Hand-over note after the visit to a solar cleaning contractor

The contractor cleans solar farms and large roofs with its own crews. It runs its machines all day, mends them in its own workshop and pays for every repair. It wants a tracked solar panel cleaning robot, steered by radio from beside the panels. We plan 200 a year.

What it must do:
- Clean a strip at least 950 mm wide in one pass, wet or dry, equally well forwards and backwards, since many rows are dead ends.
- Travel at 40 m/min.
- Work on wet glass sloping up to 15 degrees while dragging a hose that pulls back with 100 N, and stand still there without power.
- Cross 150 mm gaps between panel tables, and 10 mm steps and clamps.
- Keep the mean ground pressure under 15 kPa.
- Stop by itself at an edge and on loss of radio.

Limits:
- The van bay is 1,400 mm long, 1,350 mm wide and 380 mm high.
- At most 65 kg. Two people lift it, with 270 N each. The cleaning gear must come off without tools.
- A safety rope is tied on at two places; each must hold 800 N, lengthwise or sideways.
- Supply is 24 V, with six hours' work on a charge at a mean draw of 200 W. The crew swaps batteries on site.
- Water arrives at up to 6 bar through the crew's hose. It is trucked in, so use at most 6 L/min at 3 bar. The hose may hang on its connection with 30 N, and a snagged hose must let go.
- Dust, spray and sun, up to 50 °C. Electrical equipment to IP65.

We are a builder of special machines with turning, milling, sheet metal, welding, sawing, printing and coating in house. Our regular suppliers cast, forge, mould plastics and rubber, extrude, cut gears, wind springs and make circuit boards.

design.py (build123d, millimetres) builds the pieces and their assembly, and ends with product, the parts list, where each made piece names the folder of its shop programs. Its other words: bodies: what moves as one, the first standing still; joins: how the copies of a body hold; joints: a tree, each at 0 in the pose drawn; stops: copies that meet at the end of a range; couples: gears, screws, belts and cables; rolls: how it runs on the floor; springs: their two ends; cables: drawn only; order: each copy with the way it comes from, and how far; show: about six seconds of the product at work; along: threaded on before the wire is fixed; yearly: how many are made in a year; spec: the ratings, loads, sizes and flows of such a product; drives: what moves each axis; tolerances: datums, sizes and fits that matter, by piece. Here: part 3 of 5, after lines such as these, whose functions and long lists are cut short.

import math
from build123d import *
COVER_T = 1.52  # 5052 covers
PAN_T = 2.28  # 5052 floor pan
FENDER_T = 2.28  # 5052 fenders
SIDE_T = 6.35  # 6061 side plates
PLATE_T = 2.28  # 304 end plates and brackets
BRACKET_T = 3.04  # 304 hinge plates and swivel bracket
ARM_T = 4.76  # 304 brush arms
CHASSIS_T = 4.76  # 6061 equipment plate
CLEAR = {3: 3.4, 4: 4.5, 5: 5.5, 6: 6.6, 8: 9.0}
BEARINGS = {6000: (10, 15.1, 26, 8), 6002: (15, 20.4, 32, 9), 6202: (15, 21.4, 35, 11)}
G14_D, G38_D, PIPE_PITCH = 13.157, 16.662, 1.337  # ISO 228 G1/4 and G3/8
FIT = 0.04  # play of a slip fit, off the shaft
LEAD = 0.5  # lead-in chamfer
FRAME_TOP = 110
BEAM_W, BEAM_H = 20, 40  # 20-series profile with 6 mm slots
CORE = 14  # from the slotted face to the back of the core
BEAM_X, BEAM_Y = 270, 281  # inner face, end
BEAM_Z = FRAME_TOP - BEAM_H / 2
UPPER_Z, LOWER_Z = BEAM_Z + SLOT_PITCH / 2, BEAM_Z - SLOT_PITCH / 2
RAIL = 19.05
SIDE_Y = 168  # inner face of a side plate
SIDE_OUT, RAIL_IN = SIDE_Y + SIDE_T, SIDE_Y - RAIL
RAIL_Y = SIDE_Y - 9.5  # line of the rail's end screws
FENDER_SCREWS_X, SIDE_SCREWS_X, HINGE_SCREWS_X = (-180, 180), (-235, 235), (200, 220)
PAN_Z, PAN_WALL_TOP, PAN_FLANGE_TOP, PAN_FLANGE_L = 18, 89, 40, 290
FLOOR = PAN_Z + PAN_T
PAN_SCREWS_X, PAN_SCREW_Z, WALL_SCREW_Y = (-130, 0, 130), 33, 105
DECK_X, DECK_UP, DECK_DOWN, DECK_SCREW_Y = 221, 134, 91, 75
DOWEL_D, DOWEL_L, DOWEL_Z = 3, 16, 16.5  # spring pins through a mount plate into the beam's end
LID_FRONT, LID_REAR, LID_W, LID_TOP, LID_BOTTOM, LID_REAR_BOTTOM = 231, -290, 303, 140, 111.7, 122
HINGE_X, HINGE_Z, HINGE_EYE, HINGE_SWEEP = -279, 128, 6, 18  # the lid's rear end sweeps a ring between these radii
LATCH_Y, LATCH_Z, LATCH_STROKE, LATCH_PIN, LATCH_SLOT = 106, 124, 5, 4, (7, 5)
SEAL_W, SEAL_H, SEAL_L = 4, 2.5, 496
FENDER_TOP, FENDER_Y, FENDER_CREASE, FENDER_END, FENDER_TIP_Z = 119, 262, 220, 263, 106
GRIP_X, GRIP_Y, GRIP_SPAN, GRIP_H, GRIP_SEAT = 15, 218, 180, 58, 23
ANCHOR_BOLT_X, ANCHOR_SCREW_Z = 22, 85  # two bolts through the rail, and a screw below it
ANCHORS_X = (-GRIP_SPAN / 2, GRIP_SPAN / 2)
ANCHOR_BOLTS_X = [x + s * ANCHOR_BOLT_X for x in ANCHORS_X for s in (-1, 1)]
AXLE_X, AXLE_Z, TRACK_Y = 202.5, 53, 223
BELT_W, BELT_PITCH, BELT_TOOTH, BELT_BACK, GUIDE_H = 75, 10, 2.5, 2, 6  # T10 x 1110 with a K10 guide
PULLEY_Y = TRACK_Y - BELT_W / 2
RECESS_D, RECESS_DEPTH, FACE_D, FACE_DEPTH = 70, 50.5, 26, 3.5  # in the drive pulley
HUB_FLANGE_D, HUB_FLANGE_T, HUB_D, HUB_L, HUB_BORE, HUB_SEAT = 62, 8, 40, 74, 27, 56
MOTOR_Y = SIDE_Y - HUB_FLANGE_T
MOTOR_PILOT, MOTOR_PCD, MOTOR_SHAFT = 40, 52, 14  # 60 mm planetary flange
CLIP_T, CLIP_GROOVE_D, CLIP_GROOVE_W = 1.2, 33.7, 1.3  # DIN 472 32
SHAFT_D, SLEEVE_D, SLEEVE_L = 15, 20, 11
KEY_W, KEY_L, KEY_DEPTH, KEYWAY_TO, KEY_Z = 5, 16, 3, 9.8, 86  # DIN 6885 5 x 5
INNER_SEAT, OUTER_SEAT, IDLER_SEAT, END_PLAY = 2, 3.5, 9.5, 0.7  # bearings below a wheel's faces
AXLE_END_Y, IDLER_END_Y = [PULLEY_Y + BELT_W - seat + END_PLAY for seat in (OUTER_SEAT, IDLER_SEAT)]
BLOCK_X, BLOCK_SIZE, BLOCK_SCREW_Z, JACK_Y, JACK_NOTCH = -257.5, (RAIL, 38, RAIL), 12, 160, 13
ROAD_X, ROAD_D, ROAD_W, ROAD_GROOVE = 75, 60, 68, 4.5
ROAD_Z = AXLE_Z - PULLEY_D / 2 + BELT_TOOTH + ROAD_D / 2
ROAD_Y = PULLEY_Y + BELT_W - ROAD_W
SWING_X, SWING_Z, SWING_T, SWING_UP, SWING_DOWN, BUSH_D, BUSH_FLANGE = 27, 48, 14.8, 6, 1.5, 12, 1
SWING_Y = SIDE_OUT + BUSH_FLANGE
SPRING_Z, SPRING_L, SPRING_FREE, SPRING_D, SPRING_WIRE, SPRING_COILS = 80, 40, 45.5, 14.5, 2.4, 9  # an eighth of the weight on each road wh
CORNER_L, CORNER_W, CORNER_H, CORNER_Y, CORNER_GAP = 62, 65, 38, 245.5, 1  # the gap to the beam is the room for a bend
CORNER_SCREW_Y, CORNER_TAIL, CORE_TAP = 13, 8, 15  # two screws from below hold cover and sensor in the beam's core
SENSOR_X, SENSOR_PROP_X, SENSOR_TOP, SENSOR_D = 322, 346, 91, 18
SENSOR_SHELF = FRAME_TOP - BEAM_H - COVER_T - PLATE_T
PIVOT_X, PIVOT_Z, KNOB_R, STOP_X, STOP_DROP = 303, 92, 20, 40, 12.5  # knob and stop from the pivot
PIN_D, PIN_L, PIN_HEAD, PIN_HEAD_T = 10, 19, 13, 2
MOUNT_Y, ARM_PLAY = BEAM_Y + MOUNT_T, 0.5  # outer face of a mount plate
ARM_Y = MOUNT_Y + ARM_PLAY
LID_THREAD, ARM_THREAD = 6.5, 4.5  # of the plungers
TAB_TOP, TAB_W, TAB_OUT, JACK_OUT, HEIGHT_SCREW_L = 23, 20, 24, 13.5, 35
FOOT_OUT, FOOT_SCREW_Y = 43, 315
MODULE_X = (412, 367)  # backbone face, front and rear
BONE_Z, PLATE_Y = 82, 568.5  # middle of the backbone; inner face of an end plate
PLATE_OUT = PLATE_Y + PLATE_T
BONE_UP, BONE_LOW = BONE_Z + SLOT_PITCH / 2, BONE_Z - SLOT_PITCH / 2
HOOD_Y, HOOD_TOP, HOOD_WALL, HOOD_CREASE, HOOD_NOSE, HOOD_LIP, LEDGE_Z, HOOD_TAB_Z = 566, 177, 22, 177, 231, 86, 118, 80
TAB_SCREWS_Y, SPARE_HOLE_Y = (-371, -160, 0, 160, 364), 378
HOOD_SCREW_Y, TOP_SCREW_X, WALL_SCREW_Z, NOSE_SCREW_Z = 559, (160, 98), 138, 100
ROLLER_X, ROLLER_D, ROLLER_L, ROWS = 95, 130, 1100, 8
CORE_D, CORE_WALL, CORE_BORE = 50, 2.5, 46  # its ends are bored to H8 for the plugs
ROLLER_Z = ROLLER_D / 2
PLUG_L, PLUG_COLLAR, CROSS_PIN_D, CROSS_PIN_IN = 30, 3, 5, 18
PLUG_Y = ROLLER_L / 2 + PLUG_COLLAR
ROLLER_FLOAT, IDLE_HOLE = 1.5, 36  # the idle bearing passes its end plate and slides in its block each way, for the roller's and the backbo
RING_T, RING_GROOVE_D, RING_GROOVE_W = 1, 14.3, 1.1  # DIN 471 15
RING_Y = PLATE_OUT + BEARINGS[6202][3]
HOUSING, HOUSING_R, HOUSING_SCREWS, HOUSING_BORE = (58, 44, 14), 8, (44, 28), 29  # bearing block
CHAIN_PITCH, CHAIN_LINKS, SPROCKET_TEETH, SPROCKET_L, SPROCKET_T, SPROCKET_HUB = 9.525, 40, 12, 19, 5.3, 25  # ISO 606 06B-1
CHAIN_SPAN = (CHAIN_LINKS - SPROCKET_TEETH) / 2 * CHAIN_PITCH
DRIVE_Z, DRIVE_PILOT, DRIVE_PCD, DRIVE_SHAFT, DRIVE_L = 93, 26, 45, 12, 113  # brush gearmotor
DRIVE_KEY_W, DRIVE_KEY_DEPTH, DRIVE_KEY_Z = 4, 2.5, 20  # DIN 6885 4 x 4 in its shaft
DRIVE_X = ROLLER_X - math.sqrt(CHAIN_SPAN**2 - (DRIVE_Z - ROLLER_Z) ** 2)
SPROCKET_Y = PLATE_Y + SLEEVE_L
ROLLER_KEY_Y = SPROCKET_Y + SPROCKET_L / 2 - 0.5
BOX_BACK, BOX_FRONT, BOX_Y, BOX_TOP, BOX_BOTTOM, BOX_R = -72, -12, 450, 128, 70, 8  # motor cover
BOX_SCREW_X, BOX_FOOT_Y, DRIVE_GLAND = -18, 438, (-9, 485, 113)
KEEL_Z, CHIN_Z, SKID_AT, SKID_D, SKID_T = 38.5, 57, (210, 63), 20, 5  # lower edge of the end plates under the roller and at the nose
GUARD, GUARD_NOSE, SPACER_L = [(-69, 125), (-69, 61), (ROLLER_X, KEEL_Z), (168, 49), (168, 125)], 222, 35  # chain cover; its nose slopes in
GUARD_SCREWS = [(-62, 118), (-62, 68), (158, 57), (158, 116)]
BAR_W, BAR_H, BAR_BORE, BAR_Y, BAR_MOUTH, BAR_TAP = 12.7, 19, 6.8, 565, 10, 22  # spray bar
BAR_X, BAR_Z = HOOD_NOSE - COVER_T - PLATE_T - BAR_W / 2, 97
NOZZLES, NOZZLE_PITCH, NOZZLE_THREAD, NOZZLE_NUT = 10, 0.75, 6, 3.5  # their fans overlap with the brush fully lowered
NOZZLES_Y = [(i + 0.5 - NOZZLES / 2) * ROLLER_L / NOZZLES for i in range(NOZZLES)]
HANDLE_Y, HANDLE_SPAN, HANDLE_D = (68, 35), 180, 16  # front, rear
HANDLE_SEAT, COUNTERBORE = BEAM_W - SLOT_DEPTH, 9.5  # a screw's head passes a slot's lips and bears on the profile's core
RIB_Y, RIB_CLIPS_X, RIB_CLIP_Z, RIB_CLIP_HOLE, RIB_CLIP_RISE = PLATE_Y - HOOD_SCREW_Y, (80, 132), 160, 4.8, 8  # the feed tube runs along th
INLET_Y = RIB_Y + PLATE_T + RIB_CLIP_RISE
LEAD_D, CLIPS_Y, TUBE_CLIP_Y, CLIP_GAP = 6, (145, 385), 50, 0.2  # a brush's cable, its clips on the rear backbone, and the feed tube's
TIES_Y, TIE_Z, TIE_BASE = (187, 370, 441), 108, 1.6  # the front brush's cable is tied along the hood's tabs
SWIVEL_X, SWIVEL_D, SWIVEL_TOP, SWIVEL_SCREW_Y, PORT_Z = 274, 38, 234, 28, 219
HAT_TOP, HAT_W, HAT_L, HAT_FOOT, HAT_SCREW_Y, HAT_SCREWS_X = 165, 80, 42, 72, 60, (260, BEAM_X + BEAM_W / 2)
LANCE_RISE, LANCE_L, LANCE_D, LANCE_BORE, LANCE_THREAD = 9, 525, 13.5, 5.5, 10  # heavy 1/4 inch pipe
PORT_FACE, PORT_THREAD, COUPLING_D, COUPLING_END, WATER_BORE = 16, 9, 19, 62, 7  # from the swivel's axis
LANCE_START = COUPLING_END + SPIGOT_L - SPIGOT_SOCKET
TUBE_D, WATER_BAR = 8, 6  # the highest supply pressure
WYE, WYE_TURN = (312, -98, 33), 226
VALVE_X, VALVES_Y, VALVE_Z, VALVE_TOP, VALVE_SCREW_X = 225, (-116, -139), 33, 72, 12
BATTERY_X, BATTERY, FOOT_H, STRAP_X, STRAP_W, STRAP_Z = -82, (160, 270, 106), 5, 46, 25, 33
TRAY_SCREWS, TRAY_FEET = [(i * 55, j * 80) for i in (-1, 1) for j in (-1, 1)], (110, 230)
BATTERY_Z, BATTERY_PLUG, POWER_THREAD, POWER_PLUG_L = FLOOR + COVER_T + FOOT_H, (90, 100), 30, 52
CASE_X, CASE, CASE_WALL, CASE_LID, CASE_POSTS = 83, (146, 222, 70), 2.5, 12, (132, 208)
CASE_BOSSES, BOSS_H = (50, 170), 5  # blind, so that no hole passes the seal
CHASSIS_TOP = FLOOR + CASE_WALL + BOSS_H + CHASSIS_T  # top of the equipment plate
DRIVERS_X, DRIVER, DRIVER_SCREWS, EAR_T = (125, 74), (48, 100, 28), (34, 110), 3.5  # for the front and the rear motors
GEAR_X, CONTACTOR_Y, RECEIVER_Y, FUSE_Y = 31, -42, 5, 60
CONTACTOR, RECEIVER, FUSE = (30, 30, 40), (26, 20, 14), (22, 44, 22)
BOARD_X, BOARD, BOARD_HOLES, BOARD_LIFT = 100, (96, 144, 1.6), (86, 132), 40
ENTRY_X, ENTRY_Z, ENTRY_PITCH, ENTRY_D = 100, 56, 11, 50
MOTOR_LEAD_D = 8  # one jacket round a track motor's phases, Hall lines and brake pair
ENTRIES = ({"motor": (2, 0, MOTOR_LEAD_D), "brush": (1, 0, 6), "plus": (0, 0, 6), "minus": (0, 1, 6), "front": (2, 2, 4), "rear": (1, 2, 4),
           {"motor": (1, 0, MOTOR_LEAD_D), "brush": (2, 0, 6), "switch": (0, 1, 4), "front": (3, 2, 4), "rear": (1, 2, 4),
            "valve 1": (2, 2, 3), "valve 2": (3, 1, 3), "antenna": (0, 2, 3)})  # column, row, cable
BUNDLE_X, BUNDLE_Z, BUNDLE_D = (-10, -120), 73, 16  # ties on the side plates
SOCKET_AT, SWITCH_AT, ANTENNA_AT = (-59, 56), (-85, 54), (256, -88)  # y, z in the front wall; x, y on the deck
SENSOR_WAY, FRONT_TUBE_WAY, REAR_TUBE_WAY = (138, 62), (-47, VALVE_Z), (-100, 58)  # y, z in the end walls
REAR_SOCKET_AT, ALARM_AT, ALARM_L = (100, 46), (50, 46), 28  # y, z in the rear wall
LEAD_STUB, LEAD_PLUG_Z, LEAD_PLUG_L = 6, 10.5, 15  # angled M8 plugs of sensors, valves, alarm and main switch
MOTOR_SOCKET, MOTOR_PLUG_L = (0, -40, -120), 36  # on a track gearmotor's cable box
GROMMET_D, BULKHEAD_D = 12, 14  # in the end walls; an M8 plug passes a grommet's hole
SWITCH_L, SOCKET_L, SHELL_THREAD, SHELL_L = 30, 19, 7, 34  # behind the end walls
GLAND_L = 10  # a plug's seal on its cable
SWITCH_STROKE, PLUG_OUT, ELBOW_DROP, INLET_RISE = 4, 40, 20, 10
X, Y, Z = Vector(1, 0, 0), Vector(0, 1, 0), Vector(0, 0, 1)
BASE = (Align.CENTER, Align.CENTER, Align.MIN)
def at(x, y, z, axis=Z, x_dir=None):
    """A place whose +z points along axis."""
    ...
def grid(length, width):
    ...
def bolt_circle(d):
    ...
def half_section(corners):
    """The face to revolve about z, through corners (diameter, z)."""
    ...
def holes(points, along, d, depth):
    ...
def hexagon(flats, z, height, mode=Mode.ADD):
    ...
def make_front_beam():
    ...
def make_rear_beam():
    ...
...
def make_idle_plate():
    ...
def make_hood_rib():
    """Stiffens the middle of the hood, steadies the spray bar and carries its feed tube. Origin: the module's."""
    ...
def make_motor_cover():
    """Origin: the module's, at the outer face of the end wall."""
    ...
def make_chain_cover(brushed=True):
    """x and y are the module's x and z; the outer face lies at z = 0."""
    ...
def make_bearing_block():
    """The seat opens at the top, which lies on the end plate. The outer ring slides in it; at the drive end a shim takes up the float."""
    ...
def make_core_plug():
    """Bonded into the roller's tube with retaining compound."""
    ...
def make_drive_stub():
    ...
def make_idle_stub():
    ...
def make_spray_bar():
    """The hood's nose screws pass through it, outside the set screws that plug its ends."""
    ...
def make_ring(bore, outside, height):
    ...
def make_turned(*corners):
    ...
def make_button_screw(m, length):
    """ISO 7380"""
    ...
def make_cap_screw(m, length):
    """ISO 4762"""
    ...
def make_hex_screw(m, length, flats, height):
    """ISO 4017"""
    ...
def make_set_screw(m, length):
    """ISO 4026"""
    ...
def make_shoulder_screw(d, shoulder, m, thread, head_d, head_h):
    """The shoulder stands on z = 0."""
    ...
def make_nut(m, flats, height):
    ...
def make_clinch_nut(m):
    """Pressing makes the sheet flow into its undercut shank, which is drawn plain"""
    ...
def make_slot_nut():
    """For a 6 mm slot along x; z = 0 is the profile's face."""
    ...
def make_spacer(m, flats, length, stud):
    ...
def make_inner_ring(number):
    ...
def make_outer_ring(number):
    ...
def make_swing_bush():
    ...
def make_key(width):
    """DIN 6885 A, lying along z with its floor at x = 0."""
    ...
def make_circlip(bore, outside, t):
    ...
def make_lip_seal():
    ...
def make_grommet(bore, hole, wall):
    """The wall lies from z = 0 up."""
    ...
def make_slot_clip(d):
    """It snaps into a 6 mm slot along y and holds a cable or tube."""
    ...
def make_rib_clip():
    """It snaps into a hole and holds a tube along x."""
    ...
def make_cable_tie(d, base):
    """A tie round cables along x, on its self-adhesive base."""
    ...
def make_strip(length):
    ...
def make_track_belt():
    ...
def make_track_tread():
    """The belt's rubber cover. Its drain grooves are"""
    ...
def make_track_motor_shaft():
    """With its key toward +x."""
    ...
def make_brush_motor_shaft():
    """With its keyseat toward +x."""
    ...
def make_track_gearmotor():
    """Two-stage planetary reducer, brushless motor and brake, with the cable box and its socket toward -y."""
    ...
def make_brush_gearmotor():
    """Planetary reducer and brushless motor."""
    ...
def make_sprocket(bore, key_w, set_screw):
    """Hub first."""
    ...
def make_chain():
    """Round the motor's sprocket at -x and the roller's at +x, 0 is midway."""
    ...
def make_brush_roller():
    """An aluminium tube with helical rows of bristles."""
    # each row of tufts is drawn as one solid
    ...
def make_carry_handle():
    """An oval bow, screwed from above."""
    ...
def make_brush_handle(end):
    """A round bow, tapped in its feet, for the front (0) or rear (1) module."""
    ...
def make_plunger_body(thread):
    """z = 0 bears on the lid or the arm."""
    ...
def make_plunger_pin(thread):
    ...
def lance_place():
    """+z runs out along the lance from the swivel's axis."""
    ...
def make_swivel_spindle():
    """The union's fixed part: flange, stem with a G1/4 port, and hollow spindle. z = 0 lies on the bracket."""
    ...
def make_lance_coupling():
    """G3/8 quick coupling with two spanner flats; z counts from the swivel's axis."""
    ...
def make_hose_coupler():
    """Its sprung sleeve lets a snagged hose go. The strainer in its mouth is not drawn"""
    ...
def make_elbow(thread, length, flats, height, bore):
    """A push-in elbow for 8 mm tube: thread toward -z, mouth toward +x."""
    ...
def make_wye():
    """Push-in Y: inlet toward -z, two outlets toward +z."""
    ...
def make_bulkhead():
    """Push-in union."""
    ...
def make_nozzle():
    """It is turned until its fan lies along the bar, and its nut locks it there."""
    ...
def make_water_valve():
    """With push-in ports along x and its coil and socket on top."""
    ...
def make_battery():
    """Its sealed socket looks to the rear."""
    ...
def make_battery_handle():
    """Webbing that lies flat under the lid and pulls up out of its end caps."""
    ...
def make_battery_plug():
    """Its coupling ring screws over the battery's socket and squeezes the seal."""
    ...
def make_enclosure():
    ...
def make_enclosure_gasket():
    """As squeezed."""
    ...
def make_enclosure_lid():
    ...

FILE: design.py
def entry_hole(side, name):
    """x, z and diameter of a cable's way through the left (0) or right (1) entry."""
    column, row, d = ENTRIES[side][name]
    return ENTRY_X + (column - 1.5) * ENTRY_PITCH, ENTRY_Z + (row - 1) * ENTRY_PITCH, d


def make_cable_entry(side):
    """An M50 multi-hole gland."""
    # it is split and its inserts are slit, so that finished leads are laid in with their plugs; drawn closed, as one solid
    with BuildPart() as part:
        revolve(half_section([(0, -9), (ENTRY_D, -9), (ENTRY_D, 0), (57, 0), (57, 6, -1.5), (0, 6)]), Axis.Z)
        for x, z, d in (entry_hole(side, name) for name in ENTRIES[side]):
            holes([(x - ENTRY_X, (z - ENTRY_Z) * (2 * side - 1), -9)], Z, d, 15)
    return part.part


def make_eared_box(size):
    """A housing with a screw ear at each end."""
    with BuildPart() as part:
        Box(*size, align=BASE)
        fillet(part.edges().filter_by(Axis.Z), 2)
        Box(12, size[1] + 20, EAR_T, align=BASE)
        holes([(0, s * (size[1] / 2 + 5), 0) for s in (-1, 1)], Z, CLEAR[4], EAR_T)
    return part.part


def make_motor_driver():
    """One channel's terminals at each end, the supply's on top."""
    with BuildPart() as part:
        Box(*DRIVER, align=BASE)
        Box(DRIVER[0], DRIVER_SCREWS[1] + 10, EAR_T, align=BASE)
        with Locations((0, CONTACTOR_Y + 5, DRIVER[2])):
            Box(14, 22, 8, align=BASE)
        holes([(x, y, 0) for x, y in grid(*DRIVER_SCREWS)], Z, CLEAR[4], EAR_T)
    return part.part


def make_edge_sensor():
    """M18 x 1."""
    return make_turned((0, -42), (14, -42), (14, -43), (SENSOR_D, -43), (SENSOR_D, 0, -1), (8, 0), (8, LEAD_STUB), (0, LEAD_STUB))


def make_lead_plug():
    """An angled M8 plug."""
    with BuildPart() as part:
        revolve(half_section([(8, 0.5), (10, 0.5), (10, LEAD_PLUG_Z + 4.5, 2), (0, LEAD_PLUG_Z + 4.5), (0, LEAD_STUB), (8, LEAD_STUB)]), Axis.Z)
        with Locations(at(0, 0, LEAD_PLUG_Z, X)):
            Cylinder(3.5, LEAD_PLUG_L, align=BASE)
    return part.part


def make_motor_plug():
    """Its gland seals on the motor's one cable."""
    gland = MOTOR_PLUG_L - GLAND_L
    return make_turned((16, 2), (20, 2, -LEAD), (20, 16, -LEAD), (18, 16), (18, MOTOR_PLUG_L, -1), (MOTOR_LEAD_D, MOTOR_PLUG_L), (MOTOR_LEAD_D, gland), (0, gland), (0, 10), (16, 10))


def make_main_switch():
    """Pull for on, push to stop. z = 0 bears inside the wall; the sealed body ends in an M8 socket."""
    socket = -SWITCH_L - LEAD_STUB
    return make_turned((0, socket), (8, socket), (8, -SWITCH_L), (18, -SWITCH_L, -1), (18, 0), (12, 0), (12, 11), (6.05, 11), (6.05, -5), (10.1, -5),
                       (10.1, -8 - SWITCH_STROKE), (0, -8 - SWITCH_STROKE))


def make_switch_stem():
    return make_turned((0, -8), (10, -8), (10, -5), (6, -5), (6, 26, -LEAD), (0, 26))


def make_switch_knob():
    return make_turned((6, 18), (12, 18), (22, 21, 2), (22, 34, 8), (0, 34), (0, 26), (6, 26))


def make_brush_socket():
    """Its flange stands on z = 0."""
    with BuildPart() as part:
        revolve(half_section([(0, -SOCKET_L), (16, -SOCKET_L), (16, 0), (21, 0), (21, 2), (16, 2), (16, 10), (0, 10)]), Axis.Z)
    return part.part


def make_socket_shell():
    """Screws over a brush socket's terminals."""
    gland = SHELL_L - GLAND_L
    with BuildPart() as part:
        revolve(half_section([(16, 0), (20, 0, -LEAD), (20, gland, -1), (15, gland), (15, SHELL_L, 2), (LEAD_D, SHELL_L), (LEAD_D, gland - 2), (14, gland - 2),
                              (14, SHELL_THREAD), (16, SHELL_THREAD)]), Axis.Z)
        add(Pos(Z=gland) * make_nut(LEAD_D, 17, 5))
    return part.part


def make_brush_plug():
    """Its coupling sleeve screws over the socket, and is long enough to be gripped ahead of the beam."""
    return make_turned((16, 3), (19, 3, -LEAD), (19, 14), (14, 17), (14, PLUG_OUT - 4, -1), (10, PLUG_OUT - 4), (9, PLUG_OUT), (0, PLUG_OUT), (0, 10), (16, 10))


def make_alarm():
    """Its bezel stands on z = 0."""
    return make_turned((0, -ALARM_L - LEAD_STUB), (8, -ALARM_L - LEAD_STUB), (8, -ALARM_L), (16, -ALARM_L), (16, 0), (19, 0), (19, 3), (17, 3), (17, 9, 2), (0, 9))


def make_antenna():
    with BuildPart() as part:
        hexagon(8, 0, 3)
        revolve(half_section([(0, -9), (6, -9), (6, 0), (7.5, 0), (7.5, 15, 2), (0, 15)]), Axis.Z)
    return part.part


# ================================================================ where each copy sits
HALVES = (Pos(), Rot(Z=180))  # left and front; right and rear
MODULES = [half * Pos(X=x) for half, x in zip(HALVES, MODULE_X)]
SIDES = (1, -1)
CHAIN_WAY = Vector(ROLLER_X - DRIVE_X, 0, ROLLER_Z - DRIVE_Z).normalized()
DRIVE = at(AXLE_X, MOTOR_Y, AXLE_Z, Y)
SPRING_Y = SWING_Y + SWING_T / 2
WALL_X = BEAM_X - PAN_T
SHELL_X = BEAM_X - SOCKET_L + SHELL_THREAD
BOARD_Z = CHASSIS_TOP + BOARD_LIFT
GUARD_Y = PLATE_OUT + SPACER_L + COVER_T
WYE_PLACE = Pos(WYE) * Rot(Z=WYE_TURN) * at(0, 0, 0, X)


def both(*places):
    return [half * place for half in HALVES for place in places]


def in_modules(*places):
    return [module * place for module in MODULES for place in places]


def wheel_bearings(x, y, z, number, sunk):
    return at(x, y + INNER_SEAT, z, Y), at(x, PULLEY_Y + BELT_W - sunk - BEARINGS[number][3], z, Y)


def on_roller(y, way=Y):
    return at(ROLLER_X, y, ROLLER_Z, way, CHAIN_WAY)


def on_brush_motor(y):
    return at(DRIVE_X, y, DRIVE_Z, Y, -CHAIN_WAY)


AT = {
    # frame
    "Front beam": [Pos(BEAM_X, 0, BEAM_Z)],
    "Rear beam": [HALVES[1] * Pos(BEAM_X, 0, BEAM_Z)],
    "Side rail": both(Pos(0, SIDE_Y, FRAME_TOP)),
    "Rail screw": both(*[at(BEAM_X + CORE, s * RAIL_Y, UPPER_Z, X) for s in SIDES]),
    "Floor pan": [Pos(Z=PAN_Z)],
    "Wall nut": both(*[at(BEAM_X, s * WALL_SCREW_Y, LOWER_Z, -X) for s in SIDES]),
    "Wall screw": both(*[at(WALL_X, s * WALL_SCREW_Y, LOWER_Z, -X) for s in SIDES]),
    "Pan screw": both(*[at(x, SIDE_Y - PAN_T, PAN_SCREW_Z, -Y) for x in PAN_SCREWS_X]),
    "Side plate": both(Pos(Y=SIDE_Y)),
    "Side screw": both(*[at(x, SIDE_OUT, UPPER_Z, Y) for x in SIDE_SCREWS_X]),
    "Left fender": [Pos(0, SIDE_OUT, FENDER_TOP)],
    "Right fender": [HALVES[1] * Pos(0, SIDE_OUT, FENDER_TOP)],
    "Fender nut": both(*[at(x, SIDE_OUT + FENDER_T, UPPER_Z, Y) for x in FENDER_SCREWS_X]),
    "Fender screw": both(*[at(x, RAIL_IN, UPPER_Z, -Y) for x in FENDER_SCREWS_X]),
    "Handle bracket": both(*[Pos(x, SIDE_OUT + FENDER_T, FENDER_TOP - FENDER_T) for x in ANCHORS_X]),
    "Handle bracket washer": both(*[at(x, RAIL_IN, UPPER_Z, -Y) for x in ANCHOR_BOLTS_X]),
    "Handle bracket screw": both(*[at(x, SIDE_Y, ANCHOR_SCREW_Z, -Y) for x in ANCHORS_X]),
    "Carry handle": [Pos(GRIP_X, s * GRIP_Y, FENDER_TOP) for s in SIDES],
    "Carry handle screw": [Pos(GRIP_X + i * GRIP_SPAN / 2, s * GRIP_Y, FENDER_TOP + GRIP_SEAT) for s in SIDES for i in SIDES],
    "Deck": [Pos(BEAM_X, 0, FRAME_TOP)],
    "Deck nut": [at(BEAM_X, s * DECK_SCREW_Y, UPPER_Z, -X) for s in SIDES],
    "Deck screw": [at(BEAM_X - COVER_T - RAIL, s * DECK_SCREW_Y, UPPER_Z, -X) for s in SIDES],
    "Swivel block": [Pos(BEAM_X, 0, FRAME_TOP)],
    "Corner cover": both(*[Pos(BEAM_X + BEAM_W + CORNER_GAP + CORNER_L / 2, s * CORNER_Y, FRAME_TOP) for s in SIDES]),
    "Sensor bracket": both(*[Pos(BEAM_X + BEAM_W / 2, s * CORNER_Y, SENSOR_SHELF) for s in SIDES]),
    "Edge sensor": both(*[Pos(SENSOR_X, s * CORNER_Y, SENSOR_TOP) for s in SIDES]),
    "Sensor plug": both(*[Pos(SENSOR_X, s * CORNER_Y, SENSOR_TOP) * Rot(Z=-115 * s) for s in SIDES]),
    "Sensor nut": both(*[at(SENSOR_X, s * CORNER_Y, z, way) for s in SIDES for z, way in ((SENSOR_SHELF + PLATE_T, Z), (SENSOR_SHELF, -Z))]),
    "Corner screw": both(*[at(BEAM_X + BEAM_W / 2, s * CORNER_Y + i * CORNER_SCREW_Y, SENSOR_SHELF, -Z) for s in SIDES for i in SIDES]),
    "Mount plate": both(at(PIVOT_X, MOUNT_Y, PIVOT_Z, -Y), at(PIVOT_X, -BEAM_Y, PIVOT_Z, -Y)),
    "Mount screw": both(*[at(BEAM_X + BEAM_W / 2, s * MOUNT_Y, z, Y * s) for s in SIDES for z in (UPPER_Z, LOWER_Z)]),
    "Mount dowel": both(*[at(BEAM_X + BEAM_W / 2, s * (MOUNT_Y - DOWEL_L), BEAM_Z + i * DOWEL_Z, Y * s) for s in SIDES for i in SIDES]),
    "Mount pin": both(*[at(PIVOT_X + x, s * MOUNT_Y, PIVOT_Z - z, Y * s) for s in SIDES for x, z in ((0, 0), (STOP_X, STOP_DROP))]),
    # lid
    "Lid": [Pos((LID_FRONT + LID_REAR) / 2, 0, LID_TOP)],
    "Lid seal": [Pos(LID_FRONT - SEAL_L / 2, s * (RAIL_IN + SEAL_W / 2), FRAME_TOP) for s in SIDES],
    "Hinge plate": [at(HINGE_X, y, HINGE_Z, -Y) for y in (RAIL_IN, BRACKET_T - RAIL_IN)],

    "Hinge screw": [at(-x, s * (RAIL_IN - BRACKET_T), UPPER_Z, Y * -s) for s in SIDES for x in HINGE_SCREWS_X],
    "Lid pivot": [at(HINGE_X, s * RAIL_IN, HINGE_Z, Y * s) for s in SIDES],
    "Lid pivot nut": [at(HINGE_X, s * (RAIL_IN - BRACKET_T), HINGE_Z, Y * -s) for s in SIDES],
    "Plunger": [at(LID_FRONT, s * LATCH_Y, LATCH_Z, X) for s in SIDES],
    "Plunger nut": [at(LID_FRONT - COVER_T, s * LATCH_Y, LATCH_Z, -X) for s in SIDES],
    # track drives
    "Drive hub": both(DRIVE),
    "Track motor screw": both(*[DRIVE * Pos(x, y, HUB_FLANGE_T + SIDE_T) for x, y in bolt_circle(MOTOR_PCD)]),
    "Track motor plug": both(DRIVE * Pos(MOTOR_SOCKET)),
    "Hub bearing": both(DRIVE * Pos(Z=HUB_SEAT)),
    "Circlip": both(DRIVE * Pos(Z=HUB_SEAT + BEARINGS[6002][3])),
    "Lip seal": both(DRIVE * Pos(Z=HUB_L - 7)),
    "Shaft sleeve": both(DRIVE * Pos(Z=HUB_SEAT + BEARINGS[6002][3])) + in_modules(on_roller(PLATE_Y)),
    "Key": both(DRIVE * Pos(SHAFT_D / 2 - KEY_DEPTH, 0, KEY_Z)) + in_modules(on_roller(ROLLER_KEY_Y) * Pos(X=SHAFT_D / 2 - KEY_DEPTH)),
    "Shaft washer": both(at(AXLE_X, PULLEY_Y + BELT_W - FACE_DEPTH, AXLE_Z, Y)) + in_modules(on_roller(SPROCKET_Y + SPROCKET_L)),
    "Drive pulley": both(at(AXLE_X, PULLEY_Y, AXLE_Z, Y)),
    "Track belt": both(Pos(0, TRACK_Y, AXLE_Z)),
    # idlers and road wheels
    "Idler axle": both(at(-AXLE_X, SIDE_OUT, AXLE_Z, Y)),
    "Axle clamp": both(at(-AXLE_X, SIDE_Y, AXLE_Z, -Y)),
    "Tension block": both(at(BLOCK_X, SIDE_Y, AXLE_Z, -Y)),
    "Tension block screw": both(*[at(BLOCK_X, SIDE_OUT, AXLE_Z + s * BLOCK_SCREW_Z, Y) for s in SIDES]),
    "Jack screw": both(at(BLOCK_X - BLOCK_SIZE[0] / 2, JACK_Y, AXLE_Z, -X)),
    "Idler pulley": both(at(-AXLE_X, PULLEY_Y, AXLE_Z, Y)),
    "Idler bearing": both(*wheel_bearings(-AXLE_X, PULLEY_Y, AXLE_Z, 6002, IDLER_SEAT)),
    "Idler washer": both(at(-AXLE_X, IDLER_END_Y, AXLE_Z, Y)),
    "Swing arm": both(at(SWING_X, SWING_Y + SWING_T, SWING_Z, -Y), at(-SWING_X, SWING_Y, SWING_Z, Y, -X)),
    "Swing pivot": both(*[at(s * SWING_X, SIDE_OUT, SWING_Z, Y) for s in SIDES]),
    "Swing pivot nut": both(*[at(s * SWING_X, SIDE_Y, SWING_Z, -Y) for s in SIDES]),
    "Spring seat screw": both(*[at(s * SPRING_L / 2, SPRING_Y, SPRING_Z, X * -s) for s in SIDES]),
    "Bogie spring": both(at(-SPRING_L / 2, SPRING_Y, SPRING_Z, X)),
    "Road axle": both(*[at(s * ROAD_X, SWING_Y + SWING_T, ROAD_Z, Y) for s in SIDES]),
    "Road wheel": both(*[at(s * ROAD_X, ROAD_Y, ROAD_Z, Y) for s in SIDES]),
    "Road bearing": both(*[place for s in SIDES for place in wheel_bearings(s * ROAD_X, ROAD_Y, ROAD_Z, 6000, OUTER_SEAT)]),
    "Road washer": both(*[at(s * ROAD_X, AXLE_END_Y, ROAD_Z, Y) for s in SIDES]),
    # brush modules
    "Front left arm": [Pos(PIVOT_X, ARM_Y, PIVOT_Z)],
    "Front right arm": [Pos(PIVOT_X, -ARM_Y, PIVOT_Z)],
    "Rear right arm": [HALVES[1] * Pos(PIVOT_X, ARM_Y, PIVOT_Z)],
    "Rear left arm": [HALVES[1] * Pos(PIVOT_X, -ARM_Y, PIVOT_Z)],
    "Height screw, nylon patch": both(*[Pos(PIVOT_X + STOP_X, s * (ARM_Y + JACK_OUT), PIVOT_Z - STOP_DROP + (PIN_D - FIT) / 2 + HEIGHT_SCREW_L) for s in SIDES]),
    "Arm plunger": both(*[at(PIVOT_X + KNOB_R, s * (ARM_Y + ARM_T), PIVOT_Z, Y * s) for s in SIDES]),
    "Arm screw, thread lock": in_modules(*[at(-ARM_T, s * FOOT_SCREW_Y, z, -X) for s in SIDES for z in (BONE_UP, BONE_LOW)]),
    "Backbone": in_modules(Pos(Z=BONE_Z)),
    "Backbone nut": in_modules(*[at(0, y, BONE_UP, -X) for y in sorted([FOOT_SCREW_Y, -FOOT_SCREW_Y, BOX_FOOT_Y, *TAB_SCREWS_Y])],
                               *[at(0, y, BONE_LOW, -X) for y in (-FOOT_SCREW_Y, FOOT_SCREW_Y)]),
    "Squeegee": in_modules(Pos(BEAM_W / 2, 0, BONE_Z - BEAM_H / 2)),
    "Cable clip": [MODULES[1] * Pos(BEAM_W / 2, y, BONE_Z + BEAM_H / 2) for y in CLIPS_Y],
    "Cable tie": [MODULES[0] * at(-COVER_T, y, TIE_Z, -X) for y in TIES_Y],
    "Tube clip": in_modules(Pos(BEAM_W / 2, TUBE_CLIP_Y, BONE_Z + BEAM_H / 2)),
    "Rib clip": in_modules(*[at(x, RIB_Y + PLATE_T, RIB_CLIP_Z, Y) for x in RIB_CLIPS_X]),
    "Brush handle": [MODULES[0] * at(0, HANDLE_Y[0], BONE_LOW, -X)],
    "Rear brush handle": [MODULES[1] * at(0, HANDLE_Y[1], BONE_LOW, -X)],
    "Brush handle screw": [module * at(HANDLE_SEAT, y + s * HANDLE_SPAN / 2, BONE_LOW, X) for module, y in zip(MODULES, HANDLE_Y) for s in SIDES],
    "Drive plate": in_modules(Pos(Y=PLATE_Y)),
    "Idle plate": in_modules(Pos(Y=-PLATE_Y)),
    "End plate screw, thread lock": in_modules(*[at(BEAM_W / 2, s * PLATE_OUT, z, Y * s) for s in SIDES for z in (BONE_UP, BONE_LOW)]),
    "Skid": in_modules(*[at(SKID_AT[0], s * PLATE_Y, SKID_AT[1], Y * -s) for s in SIDES]),
    "Skid screw": in_modules(*[at(SKID_AT[0], s * PLATE_OUT, SKID_AT[1], Y * s) for s in SIDES]),
    "Bearing block": in_modules(at(ROLLER_X, PLATE_Y - HOUSING[2], ROLLER_Z, Y), at(ROLLER_X, -PLATE_OUT - HOUSING[2], ROLLER_Z, Y)),
    "Bearing block screw, thread lock": in_modules(*[at(ROLLER_X + x, y, ROLLER_Z + z, Y) for y in (PLATE_OUT, -PLATE_Y) for x, z in grid(*HOUSING_SCREWS)]),
    "Roller bearing": in_modules(on_roller(PLATE_Y - BEARINGS[6202][3]), on_roller(-PLATE_OUT - BEARINGS[6202][3])),
    "Bearing shim": in_modules(on_roller(PLATE_Y - BEARINGS[6202][3], -Y)),
    "Stub circlip": in_modules(on_roller(-RING_Y, -Y)),
    "Brush roller": in_modules(on_roller(0)),
    "Core plug": in_modules(*[on_roller(s * PLUG_Y, Y * -s) for s in SIDES]),
    "Drive stub": in_modules(on_roller(PLUG_Y)),
    "Idle stub": in_modules(on_roller(-PLUG_Y, -Y)),
    "Spring pin": in_modules(*[on_roller(s * (PLUG_Y - CROSS_PIN_IN)) * at(0, -CORE_D / 2, 0, Y) for s in SIDES]),
    "Brush gearmotor": in_modules(at(DRIVE_X, PLATE_Y, DRIVE_Z, Y)),
    "Brush motor shaft": in_modules(on_brush_motor(PLATE_Y)),
    "Brush motor key": in_modules(on_brush_motor(PLATE_Y + DRIVE_KEY_Z) * Pos(X=DRIVE_SHAFT / 2 - DRIVE_KEY_DEPTH)),
    "Brush motor washer": in_modules(*[at(DRIVE_X + x, PLATE_OUT, DRIVE_Z + z, Y) for x, z in bolt_circle(DRIVE_PCD)]),
    "Motor sprocket": in_modules(on_brush_motor(SPROCKET_Y)),
    "Sprocket set screw, thread lock": in_modules(on_brush_motor(SPROCKET_Y) * at(0, (DRIVE_SHAFT - FIT) / 2 + 6, 6, Y)),
    "Roller sprocket": in_modules(on_roller(SPROCKET_Y)),
    "Chain": in_modules(on_roller(SPROCKET_Y + SPROCKET_L - SPROCKET_T / 2) * Pos(X=-CHAIN_SPAN / 2)),
    "Cover nut": in_modules(*[at(x, PLATE_Y, z, -Y) for x, z in GUARD_SCREWS], at(BOX_SCREW_X, HOOD_SCREW_Y, BOX_TOP - COVER_T - PLATE_T, -Z)),
    "Cover spacer": in_modules(*[at(x, PLATE_OUT, z, Y) for x, z in GUARD_SCREWS]),
    "Chain cover": in_modules(at(0, GUARD_Y, 0, -Y)),
    "Cover screw": in_modules(*[at(x, GUARD_Y, z, Y) for x, z in GUARD_SCREWS], Pos(BOX_SCREW_X, HOOD_SCREW_Y, BOX_TOP)),
    "Motor cover": in_modules(Pos(Y=BOX_Y)),
    "Front hood": MODULES[:1],
    "Rear hood": MODULES[1:],
    "Hood rib": MODULES,
    "Hood screw, thread lock": [module * place for module, x in zip(MODULES, TOP_SCREW_X) for y in (-HOOD_SCREW_Y, 0, HOOD_SCREW_Y)
                   for place in [Pos(x, y, HOOD_TOP), at(HOOD_WALL, y, WALL_SCREW_Z, -X)]],
    "Hood nut": [module * place for module, x in zip(MODULES, TOP_SCREW_X) for y in (-HOOD_SCREW_Y, 0, HOOD_SCREW_Y)
                 for place in [at(x, y, HOOD_TOP - COVER_T - PLATE_T, -Z), at(HOOD_WALL + COVER_T + PLATE_T, y, WALL_SCREW_Z, X)]],
    "Tab screw, thread lock": in_modules(*[at(-COVER_T, y, BONE_UP, -X) for y in TAB_SCREWS_Y], at(-COVER_T, BOX_FOOT_Y, BONE_UP, -X)),
    "Spray bar": in_modules(Pos(BAR_X, 0, BAR_Z)),
    "Nose screw": in_modules(*[at(HOOD_NOSE, s * HOOD_SCREW_Y, NOSE_SCREW_Z, X) for s in SIDES]),
    "Nose nut": in_modules(*[at(BAR_X - BAR_W / 2, s * HOOD_SCREW_Y, NOSE_SCREW_Z, -X) for s in SIDES]),
    "Spray bar plug": in_modules(*[at(BAR_X, s * (BAR_Y - BAR_TAP + 10), BAR_Z, Y * s) for s in SIDES]),
    "Nozzle": in_modules(*[at(BAR_X, y, BAR_Z - BAR_H / 2, -Z) for y in NOZZLES_Y]),
    "Spray bar elbow": in_modules(at(BAR_X, INLET_Y, BAR_Z + BAR_H / 2, Z, -X)),
    # water feed
    "Swivel bracket": [Pos(SWIVEL_X, 0, FRAME_TOP)],
    "Swivel bracket screw": [Pos(x, s * HAT_SCREW_Y, FRAME_TOP + BRACKET_T) for x in HAT_SCREWS_X for s in SIDES],
    "Swivel": [Pos(SWIVEL_X, 0, HAT_TOP)],
    "Swivel nut": [at(SWIVEL_X, s * SWIVEL_SCREW_Y, HAT_TOP - BRACKET_T, -Z) for s in SIDES],
    "Swivel screw": [Pos(SWIVEL_X, s * SWIVEL_SCREW_Y, HAT_TOP + 4) for s in SIDES],
    "Swivel elbow": [at(SWIVEL_X, 0, HAT_TOP - 14, -Z)],
    "Lance coupling": [lance_place()],
    "Lance spigot": [lance_place() * Pos(Z=COUPLING_END)],
    "Lance": [lance_place() * Pos(Z=LANCE_START)],
    "Hose coupler": [lance_place() * Pos(Z=LANCE_START + LANCE_L - LANCE_THREAD)],
    "Y fitting": [WYE_PLACE],
    "Water valve": [Pos(VALVE_X, y, FLOOR) for y in VALVES_Y],
    "Valve plug": [Pos(VALVE_X, y, VALVE_TOP) * Rot(Z=180) for y in VALVES_Y],
    "Valve screw": [at(VALVE_X + s * VALVE_SCREW_X, y, PAN_Z, -Z) for y in VALVES_Y for s in SIDES],
    "Tube grommet": [at(WALL_X, y, VALVE_Z, X) for y in VALVES_Y],
    "Bulkhead": [at(WALL_X, *FRONT_TUBE_WAY, X), at(-WALL_X, *REAR_TUBE_WAY, -X)],
    # electrics
    "Battery tray": [Pos(BATTERY_X, 0, FLOOR)],
    "Tray nut": [Pos(BATTERY_X + x, y, FLOOR + COVER_T) for x, y in TRAY_SCREWS],
    "Tray screw": [at(BATTERY_X + x, y, PAN_Z, -Z) for x, y in TRAY_SCREWS],
    "Battery pad": [at(BATTERY_X + x, y, FLOOR + COVER_T, -Z) for x, y in grid(*TRAY_FEET)],
    "Battery": [Pos(BATTERY_X, 0, BATTERY_Z)],
    "Battery handle": [Pos(BATTERY_X, 0, BATTERY_Z + BATTERY[2])],
    "Battery strap": [Pos(BATTERY_X + STRAP_X, 0, FLOOR)],
    "Battery plug": [at(BATTERY_X - BATTERY[0] / 2, *BATTERY_PLUG, -X)],
    "Enclosure": [Pos(CASE_X, 0, FLOOR)],
    "Enclosure gasket": [Pos(CASE_X, 0, FLOOR + CASE[2])],
    "Enclosure lid": [Pos(CASE_X, 0, FLOOR + CASE[2] + 1)],
    "Enclosure lid screw": [Pos(CASE_X + x, y, FLOOR + CASE[2] + 1 + CASE_LID) for x, y in grid(*CASE_POSTS)],
    "Enclosure screw": [at(CASE_X + x, y, PAN_Z, -Z) for x, y in grid(*CASE_POSTS)],
    "Left cable entry": [at(ENTRY_X, CASE[1] / 2, ENTRY_Z, Y)],
    "Right cable entry": [at(ENTRY_X, -CASE[1] / 2, ENTRY_Z, -Y)],
    "Cable entry nut": [at(ENTRY_X, s * (CASE[1] / 2 - CASE_WALL), ENTRY_Z, Y * -s) for s in SIDES],
    "Equipment plate": [Pos(CASE_X, 0, CHASSIS_TOP - CHASSIS_T)],
    "Equipment plate screw": [Pos(CASE_X + x, y, CHASSIS_TOP) for x, y in grid(*CASE_BOSSES)],
    "Motor driver": [Pos(x, 0, CHASSIS_TOP) for x in DRIVERS_X],
    "Contactor": [Pos(GEAR_X, CONTACTOR_Y, CHASSIS_TOP)],
    "Radio receiver": [Pos(GEAR_X, RECEIVER_Y, CHASSIS_TOP)],
    "Fuse holder": [Pos(GEAR_X, FUSE_Y, CHASSIS_TOP)],
    "Equipment screw": [Pos(x, y, CHASSIS_TOP + EAR_T) for x, y in gear_screws()],
    "Board spacer": [Pos(BOARD_X + x, y, CHASSIS_TOP) for x, y in grid(*BOARD_HOLES)],
    "Control board": [Pos(BOARD_X, 0, BOARD_Z)],
    "Board screw": [Pos(BOARD_X + x, y, BOARD_Z + BOARD[2]) for x, y in grid(*BOARD_HOLES)],
    "Main switch": [at(WALL_X, *SWITCH_AT, X)],
    "Switch nut": [at(BEAM_X, *SWITCH_AT, X)],
    "Switch plug": [at(WALL_X - SWITCH_L, *SWITCH_AT, -X, Z)],
    "Brush socket": [at(BEAM_X, *SOCKET_AT, X), at(-BEAM_X, *REAR_SOCKET_AT, -X)],
    "Socket nut": [at(WALL_X, *SOCKET_AT, -X), at(-WALL_X, *REAR_SOCKET_AT, X)],
    "Socket shell": [at(SHELL_X, *SOCKET_AT, -X), at(-SHELL_X, *REAR_SOCKET_AT, X)],
    "Bundle tie": [at(x, s * SIDE_Y, BUNDLE_Z, Y * -s) for s in SIDES for x in BUNDLE_X],
    "Cable grommet": both(*[at(WALL_X, s * SENSOR_WAY[0], SENSOR_WAY[1], X) for s in SIDES]),
    "Alarm": [at(-BEAM_X, *ALARM_AT, -X)],
    "Alarm nut": [at(-WALL_X, *ALARM_AT, X)],
    "Alarm plug": [at(ALARM_L - BEAM_X, *ALARM_AT, X, Z)],
    "Antenna": [Pos(*ANTENNA_AT, FRAME_TOP)],
    "Antenna nut": [at(*ANTENNA_AT, FRAME_TOP - COVER_T, -Z)],
}
for name, host, rise in (
        ("Track gearmotor", "Drive hub", 0), ("Track motor shaft", "Drive hub", 0), ("Drive shaft", "Drive hub", 0), ("Track tread", "Track belt", 0),
        ("Hub bearing inner", "Hub bearing", 0), ("Idler bearing inner", "Idler bearing", 0), ("Road bearing inner", "Road bearing", 0), ("Roller bearing inner", "Roller bearing", 0),
        ("Shaft end screw, thread lock", "Shaft washer", 2), ("Axle clamp screw", "Idler washer", 2), ("Road end screw", "Road washer", 1.6), ("Swing bush", "Swing pivot", 0),
        ("Brush motor screw, thread lock", "Brush motor washer", 1), ("Skid nut", "Skid", SKID_T), ("Nozzle nut", "Nozzle", 0), ("Handle bracket bolt", "Handle bracket washer", 1.6),
        ("Plunger pin", "Plunger", 0), ("Swivel body", "Swivel", 0), ("Arm plunger pin", "Arm plunger", 0),
        ("Switch stem", "Main switch", 0), ("Switch knob", "Main switch", 0), ("Brush plug", "Brush socket", 0), ("Bulkhead nut", "Bulkhead", PAN_T)):
    AT[name] = [place * Pos(Z=rise) for place in AT[host]]


def placed(part, name):
    return [place * part for place in AT[name]]


if __name__ == "__main__":
    assembly = Compound(children=[
        *placed(make_front_beam(), "Front beam"),  # Front beam
        *placed(make_rear_beam(), "Rear beam"),  # Rear beam
        *placed(make_side_rail(), "Side rail"),  # Side rail
        *placed(make_cap_screw(5, 30), "Rail screw"),  # Rail screw
        *placed(make_floor_pan(), "Floor pan"),  # Floor pan
        *placed(make_slot_nut(), "Wall nut"),  # Wall nut
        *placed(make_button_screw(5, 8), "Wall screw"),  # Wall screw
        *placed(make_button_screw(5, 8), "Pan screw"),  # Pan screw
        *placed(make_side_plate(), "Side plate"),  # Side plate
        *placed(make_button_screw(5, 20), "Side screw"),  # Side screw
        *placed(make_left_fender(), "Left fender"),  # Left fender
        *placed(make_right_fender(), "Right fender"),  # Right fender
        *placed(make_clinch_nut(5), "Fender nut"),  # Fender nut
        *placed(make_button_screw(5, 30), "Fender screw"),  # Fender screw
        *placed(make_handle_bracket(), "Handle bracket"),  # Handle bracket
        *placed(make_ring(6.4, 12, 1.6), "Handle bracket washer"),  # Handle bracket washer
        *placed(make_button_screw(6, 35), "Handle bracket bolt"),  # Handle bracket bolt
        *placed(make_button_screw(6, 16), "Handle bracket screw"),  # Handle bracket screw
        *placed(make_carry_handle(), "Carry handle"),  # Carry handle
        *placed(make_cap_screw(6, 30), "Carry handle screw"),  # Carry handle screw
        *placed(make_deck(), "Deck"),  # Deck
        *placed(make_slot_nut(), "Deck nut"),  # Deck nut
        *placed(make_button_screw(5, 25), "Deck screw"),  # Deck screw
        *placed(make_swivel_block(), "Swivel block"),  # Swivel block
        *placed(make_corner_cover(), "Corner cover"),  # Corner cover
        *placed(make_sensor_bracket(), "Sensor bracket"),  # Sensor bracket
        *placed(make_edge_sensor(), "Edge sensor"),  # Edge sensor
        *placed(make_lead_plug(), "Sensor plug"),  # Sensor plug
        *placed(make_nut(SENSOR_D, 24, 4), "Sensor nut"),  # Sensor nut
        *placed(make_button_screw(5, 12), "Corner screw"),  # Corner screw
        *placed(make_mount_plate(), "Mount plate"),  # Mount plate
        *placed(make_button_screw(5, 16), "Mount screw"),  # Mount screw
        *placed(make_mount_pin(), "Mount pin"),  # Mount pin
        *placed(make_ring(2, DOWEL_D, DOWEL_L), "Mount dowel"),  # Mount dowel
        *placed(make_lid(), "Lid"),  # Lid
        *placed(make_strip(SEAL_L), "Lid seal"),  # Lid seal
        *placed(make_hinge_plate(), "Hinge plate"),  # Hinge plate
        *placed(make_button_screw(5, 10), "Hinge screw"),  # Hinge screw
        *placed(make_shoulder_screw(6, 3, 5, 10, 10, 3), "Lid pivot"),  # Lid pivot
        *placed(make_nut(5, 8, 6.2), "Lid pivot nut"),  # Lid pivot nut
        *placed(make_plunger_body(LID_THREAD), "Plunger"),  # Plunger
        *placed(make_nut(8, 13, 4), "Plunger nut"),  # Plunger nut
        *placed(make_drive_hub(), "Drive hub"),  # Drive hub
        *placed(make_cap_screw(5, 25), "Track motor screw"),  # Track motor screw
        *placed(make_motor_plug(), "Track motor plug"),  # Track motor plug
        *placed(make_outer_ring(6002), "Hub bearing"),  # Hub bearing
        *placed(make_circlip(28, CLIP_GROOVE_D, CLIP_T), "Circlip"),  # Circlip
        *placed(make_lip_seal(), "Lip seal"),  # Lip seal
        *placed(make_shaft_sleeve(), "Shaft sleeve"),  # Shaft sleeve
        *placed(make_key(KEY_W), "Key"),  # Key
        *placed(make_ring(6.6, 22, 2), "Shaft washer"),  # Shaft washer
        *placed(make_drive_pulley(), "Drive pulley"),  # Drive pulley
        *placed(make_track_belt(), "Track belt"),  # Track belt
        *placed(make_idler_axle(), "Idler axle"),  # Idler axle
        *placed(make_axle_clamp(), "Axle clamp"),  # Axle clamp
        *placed(make_cap_screw(8, 100), "Axle clamp screw"),  # Axle clamp screw
        *placed(make_tension_block(), "Tension block"),  # Tension block
        *placed(make_button_screw(5, 20), "Tension block screw"),  # Tension block screw
        *placed(make_cap_screw(6, 40), "Jack screw"),  # Jack screw
        *placed(make_idler_pulley(), "Idler pulley"),  # Idler pulley
        *placed(make_outer_ring(6002), "Idler bearing"),  # Idler bearing
        *placed(make_ring(8.4, 20, 2), "Idler washer"),  # Idler washer
        *placed(make_swing_arm(), "Swing arm"),  # Swing arm
        *placed(make_shoulder_screw(10, 16, 8, 13, 16, 7), "Swing pivot"),  # Swing pivot
        *placed(make_nut(8, 13, 4), "Swing pivot nut"),  # Swing pivot nut
        *placed(make_cap_screw(5, 10), "Spring seat screw"),  # Spring seat screw
        *placed(make_bogie_spring(), "Bogie spring"),  # Bogie spring
        *placed(make_road_axle(), "Road axle"),  # Road axle
        *placed(make_road_wheel(), "Road wheel"),  # Road wheel
        *placed(make_outer_ring(6000), "Road bearing"),  # Road bearing
        *placed(make_ring(6.4, 18, 1.6), "Road washer"),  # Road washer
        *placed(make_front_left_arm(), "Front left arm"),  # Front left arm
        *placed(make_front_right_arm(), "Front right arm"),  # Front right arm
        *placed(make_rear_right_arm(), "Rear right arm"),  # Rear right arm
        *placed(make_rear_left_arm(), "Rear left arm"),  # Rear left arm
        *placed(make_set_screw(6, HEIGHT_SCREW_L), "Height screw, nylon patch"),  # Height screw, nylon patch
        *placed(make_plunger_body(ARM_THREAD), "Arm plunger"),  # Arm plunger
        *placed(make_button_screw(5, 10), "Arm screw, thread lock"),  # Arm screw, thread lock
        *placed(make_backbone(), "Backbone"),  # Backbone
        *placed(make_slot_nut(), "Backbone nut"),  # Backbone nut
        *placed(make_squeegee(), "Squeegee"),  # Squeegee
        *placed(make_slot_clip(LEAD_D), "Cable clip"),  # Cable clip
        *placed(make_cable_tie(LEAD_D, 12), "Cable tie"),  # Cable tie
        *placed(make_slot_clip(TUBE_D), "Tube clip"),  # Tube clip
        *placed(make_rib_clip(), "Rib clip"),  # Rib clip
        *placed(make_brush_handle(0), "Brush handle"),  # Brush handle
        *placed(make_brush_handle(1), "Rear brush handle"),  # Rear brush handle
        *placed(make_cap_screw(5, 25), "Brush handle screw"),  # Brush handle screw
        *placed(make_drive_plate(), "Drive plate"),  # Drive plate
        *placed(make_idle_plate(), "Idle plate"),  # Idle plate
        *placed(make_button_screw(5, 12), "End plate screw, thread lock"),  # End plate screw, thread lock
        *placed(make_ring(5.3, SKID_D, SKID_T), "Skid"),  # Skid
        *placed(make_button_screw(5, 16), "Skid screw"),  # Skid screw
        *placed(make_nut(5, 8, 6.2), "Skid nut"),  # Skid nut
        *placed(make_bearing_block(), "Bearing block"),  # Bearing block
        *placed(make_button_screw(5, 12), "Bearing block screw, thread lock"),  # Bearing block screw, thread lock
        *placed(make_outer_ring(6202), "Roller bearing"),  # Roller bearing
        *placed(make_ring(28, BEARINGS[6202][2] - 0.2, ROLLER_FLOAT), "Bearing shim"),  # Bearing shim
        *placed(make_brush_roller(), "Brush roller"),  # Brush roller
        *placed(make_core_plug(), "Core plug"),  # Core plug
        *placed(make_drive_stub(), "Drive stub"),  # Drive stub
        *placed(make_idle_stub(), "Idle stub"),  # Idle stub
        *placed(make_circlip(RING_GROOVE_D, 19, RING_T), "Stub circlip"),  # Stub circlip
        *placed(make_ring(3, CROSS_PIN_D, CORE_D), "Spring pin"),  # Spring pin
        *placed(make_brush_gearmotor(), "Brush gearmotor"),  # Brush gearmotor
        *placed(make_brush_motor_shaft(), "Brush motor shaft"),  # Brush motor shaft
        *placed(make_key(DRIVE_KEY_W), "Brush motor key"),  # Brush motor key
        *placed(make_ring(5.3, 10, 1), "Brush motor washer"),  # Brush motor washer
        *placed(make_sprocket(DRIVE_SHAFT, DRIVE_KEY_W, True), "Motor sprocket"),  # Motor sprocket
        *placed(make_set_screw(5, 6), "Sprocket set screw, thread lock"),  # Sprocket set screw, thread lock
        *placed(make_sprocket(SHAFT_D, KEY_W, False), "Roller sprocket"),  # Roller sprocket
        *placed(make_chain(), "Chain"),  # Chain
        *placed(make_clinch_nut(4), "Cover nut"),  # Cover nut
        *placed(make_spacer(4, 7, SPACER_L, 6), "Cover spacer"),  # Cover spacer
        *placed(make_chain_cover(), "Chain cover"),  # Chain cover
        *placed(make_button_screw(4, 8), "Cover screw"),  # Cover screw
        *placed(make_motor_cover(), "Motor cover"),  # Motor cover
        *placed(make_front_hood(), "Front hood"),  # Front hood
        *placed(make_rear_hood(), "Rear hood"),  # Rear hood
        *placed(make_hood_rib(), "Hood rib"),  # Hood rib
        *placed(make_button_screw(4, 8), "Hood screw, thread lock"),  # Hood screw, thread lock
        *placed(make_clinch_nut(4), "Hood nut"),  # Hood nut
        *placed(make_button_screw(5, 6), "Tab screw, thread lock"),  # Tab screw, thread lock
        *placed(make_spray_bar(), "Spray bar"),  # Spray bar
        *placed(make_button_screw(4, 25), "Nose screw"),  # Nose screw
        *placed(make_nut(4, 7, 5), "Nose nut"),  # Nose nut
        *placed(make_set_screw(8, 8), "Spray bar plug"),  # Spray bar plug
        *placed(make_nozzle(), "Nozzle"),  # Nozzle
        *placed(make_nut(6, 10, 3), "Nozzle nut"),  # Nozzle nut
        *placed(make_elbow(6, NOZZLE_THREAD, 11, INLET_RISE, 3.5), "Spray bar elbow"),  # Spray bar elbow
        *placed(make_swivel_bracket(), "Swivel bracket"),  # Swivel bracket
        *placed(make_button_screw(5, 12), "Swivel bracket screw"),  # Swivel bracket screw
        *placed(make_swivel_spindle(), "Swivel"),  # Swivel
        *placed(make_clinch_nut(5), "Swivel nut"),  # Swivel nut
        *placed(make_cap_screw(5, 10), "Swivel screw"),  # Swivel screw

        *placed(make_elbow(G14_D, 8, 17, ELBOW_DROP, 7), "Swivel elbow"),  # Swivel elbow
        *placed(make_lance_coupling(), "Lance coupling"),  # Lance coupling
        *placed(make_lance_spigot(), "Lance spigot"),  # Lance spigot
        *placed(make_lance(), "Lance"),  # Lance
        *placed(make_hose_coupler(), "Hose coupler"),  # Hose coupler
        *placed(make_wye(), "Y fitting"),  # Y fitting
        *placed(make_water_valve(), "Water valve"),  # Water valve
        *placed(make_lead_plug(), "Valve plug"),  # Valve plug
        *placed(make_button_screw(4, 8), "Valve screw"),  # Valve screw
        *placed(make_grommet(TUBE_D, GROMMET_D, PAN_T), "Tube grommet"),  # Tube grommet
        *placed(make_bulkhead(), "Bulkhead"),  # Bulkhead
        *placed(make_battery_tray(), "Battery tray"),  # Battery tray
        *placed(make_clinch_nut(5), "Tray nut"),  # Tray nut
        *placed(make_button_screw(5, 6), "Tray screw"),  # Tray screw
        *placed(make_turned((0, -FOOT_H), (16.8, -FOOT_H), (20, 0), (0, 0)), "Battery pad"),  # Battery pad
        *placed(make_battery(), "Battery"),  # Battery
        *placed(make_battery_handle(), "Battery handle"),  # Battery handle
        *placed(make_battery_plug(), "Battery plug"),  # Battery plug
        *placed(make_enclosure(), "Enclosure"),  # Enclosure
        *placed(make_enclosure_gasket(), "Enclosure gasket"),  # Enclosure gasket
        *placed(make_enclosure_lid(), "Enclosure lid"),  # Enclosure lid
        *placed(make_cap_screw(4, 20), "Enclosure lid screw"),  # Enclosure lid screw
        *placed(make_button_screw(5, 10), "Enclosure screw"),  # Enclosure screw
        *placed(make_cable_entry(0), "Left cable entry"),  # Left cable entry
        *placed(make_cable_entry(1), "Right cable entry"),  # Right cable entry
        *placed(make_nut(ENTRY_D, 55, 5), "Cable entry nut"),  # Cable entry nut
        *placed(make_equipment_plate(), "Equipment plate"),  # Equipment plate
        *placed(make_button_screw(4, 10), "Equipment plate screw"),  # Equipment plate screw
        *placed(make_motor_driver(), "Motor driver"),  # Motor driver
        *placed(make_eared_box(CONTACTOR), "Contactor"),  # Contactor
        *placed(make_eared_box(RECEIVER), "Radio receiver"),  # Radio receiver
        *placed(make_eared_box(FUSE), "Fuse holder"),  # Fuse holder
        *placed(make_button_screw(4, 8), "Equipment screw"),  # Equipment screw
        *placed(make_spacer(3, 5.5, BOARD_LIFT, 4), "Board spacer"),  # Board spacer
        *placed(make_control_board(), "Control board"),  # Control board
        *placed(make_button_screw(3, 6), "Board screw"),  # Board screw
        *placed(make_main_switch(), "Main switch"),  # Main switch
        *placed(make_nut(12, 18, 6), "Switch nut"),  # Switch nut
        *placed(make_lead_plug(), "Switch plug"),  # Switch plug
        *placed(make_brush_socket(), "Brush socket"),  # Brush socket
        *placed(make_socket_shell(), "Socket shell"),  # Socket shell
        *placed(make_nut(16, 24, 8), "Socket nut"),  # Socket nut
        *placed(make_grommet(4, GROMMET_D, PAN_T), "Cable grommet"),  # Cable grommet
        *placed(make_cable_tie(BUNDLE_D, 20), "Bundle tie"),  # Bundle tie
        *placed(make_alarm(), "Alarm"),  # Alarm
        *placed(make_lead_plug(), "Alarm plug"),  # Alarm plug
        *placed(make_nut(16, 24, 8), "Alarm nut"),  # Alarm nut
        *placed(make_antenna(), "Antenna"),  # Antenna
        *placed(make_nut(6, 10, 3), "Antenna nut"),  # Antenna nut
        *placed(make_track_gearmotor(), "Track gearmotor"),  # Track gearmotor
        *placed(make_track_motor_shaft(), "Track motor shaft"),  # Track motor shaft
        *placed(make_drive_shaft(), "Drive shaft"),  # Drive shaft
        *placed(make_track_tread(), "Track tread"),  # Track tread
        *placed(make_inner_ring(6002), "Hub bearing inner"),  # Hub bearing inner
        *placed(make_inner_ring(6002), "Idler bearing inner"),  # Idler bearing inner
        *placed(make_inner_ring(6000), "Road bearing inner"),  # Road bearing inner
        *placed(make_inner_ring(6202), "Roller bearing inner"),  # Roller bearing inner
        *placed(make_button_screw(6, 12), "Shaft end screw, thread lock"),  # Shaft end screw, thread lock
        *placed(make_button_screw(6, 12), "Road end screw"),  # Road end screw
        *placed(make_swing_bush(), "Swing bush"),  # Swing bush
        *placed(make_hex_screw(5, 12, 8, 3.5), "Brush motor screw, thread lock"),  # Brush motor screw, thread lock
        *placed(make_plunger_pin(LID_THREAD), "Plunger pin"),  # Plunger pin
        *placed(make_plunger_pin(ARM_THREAD), "Arm plunger pin"),  # Arm plunger pin
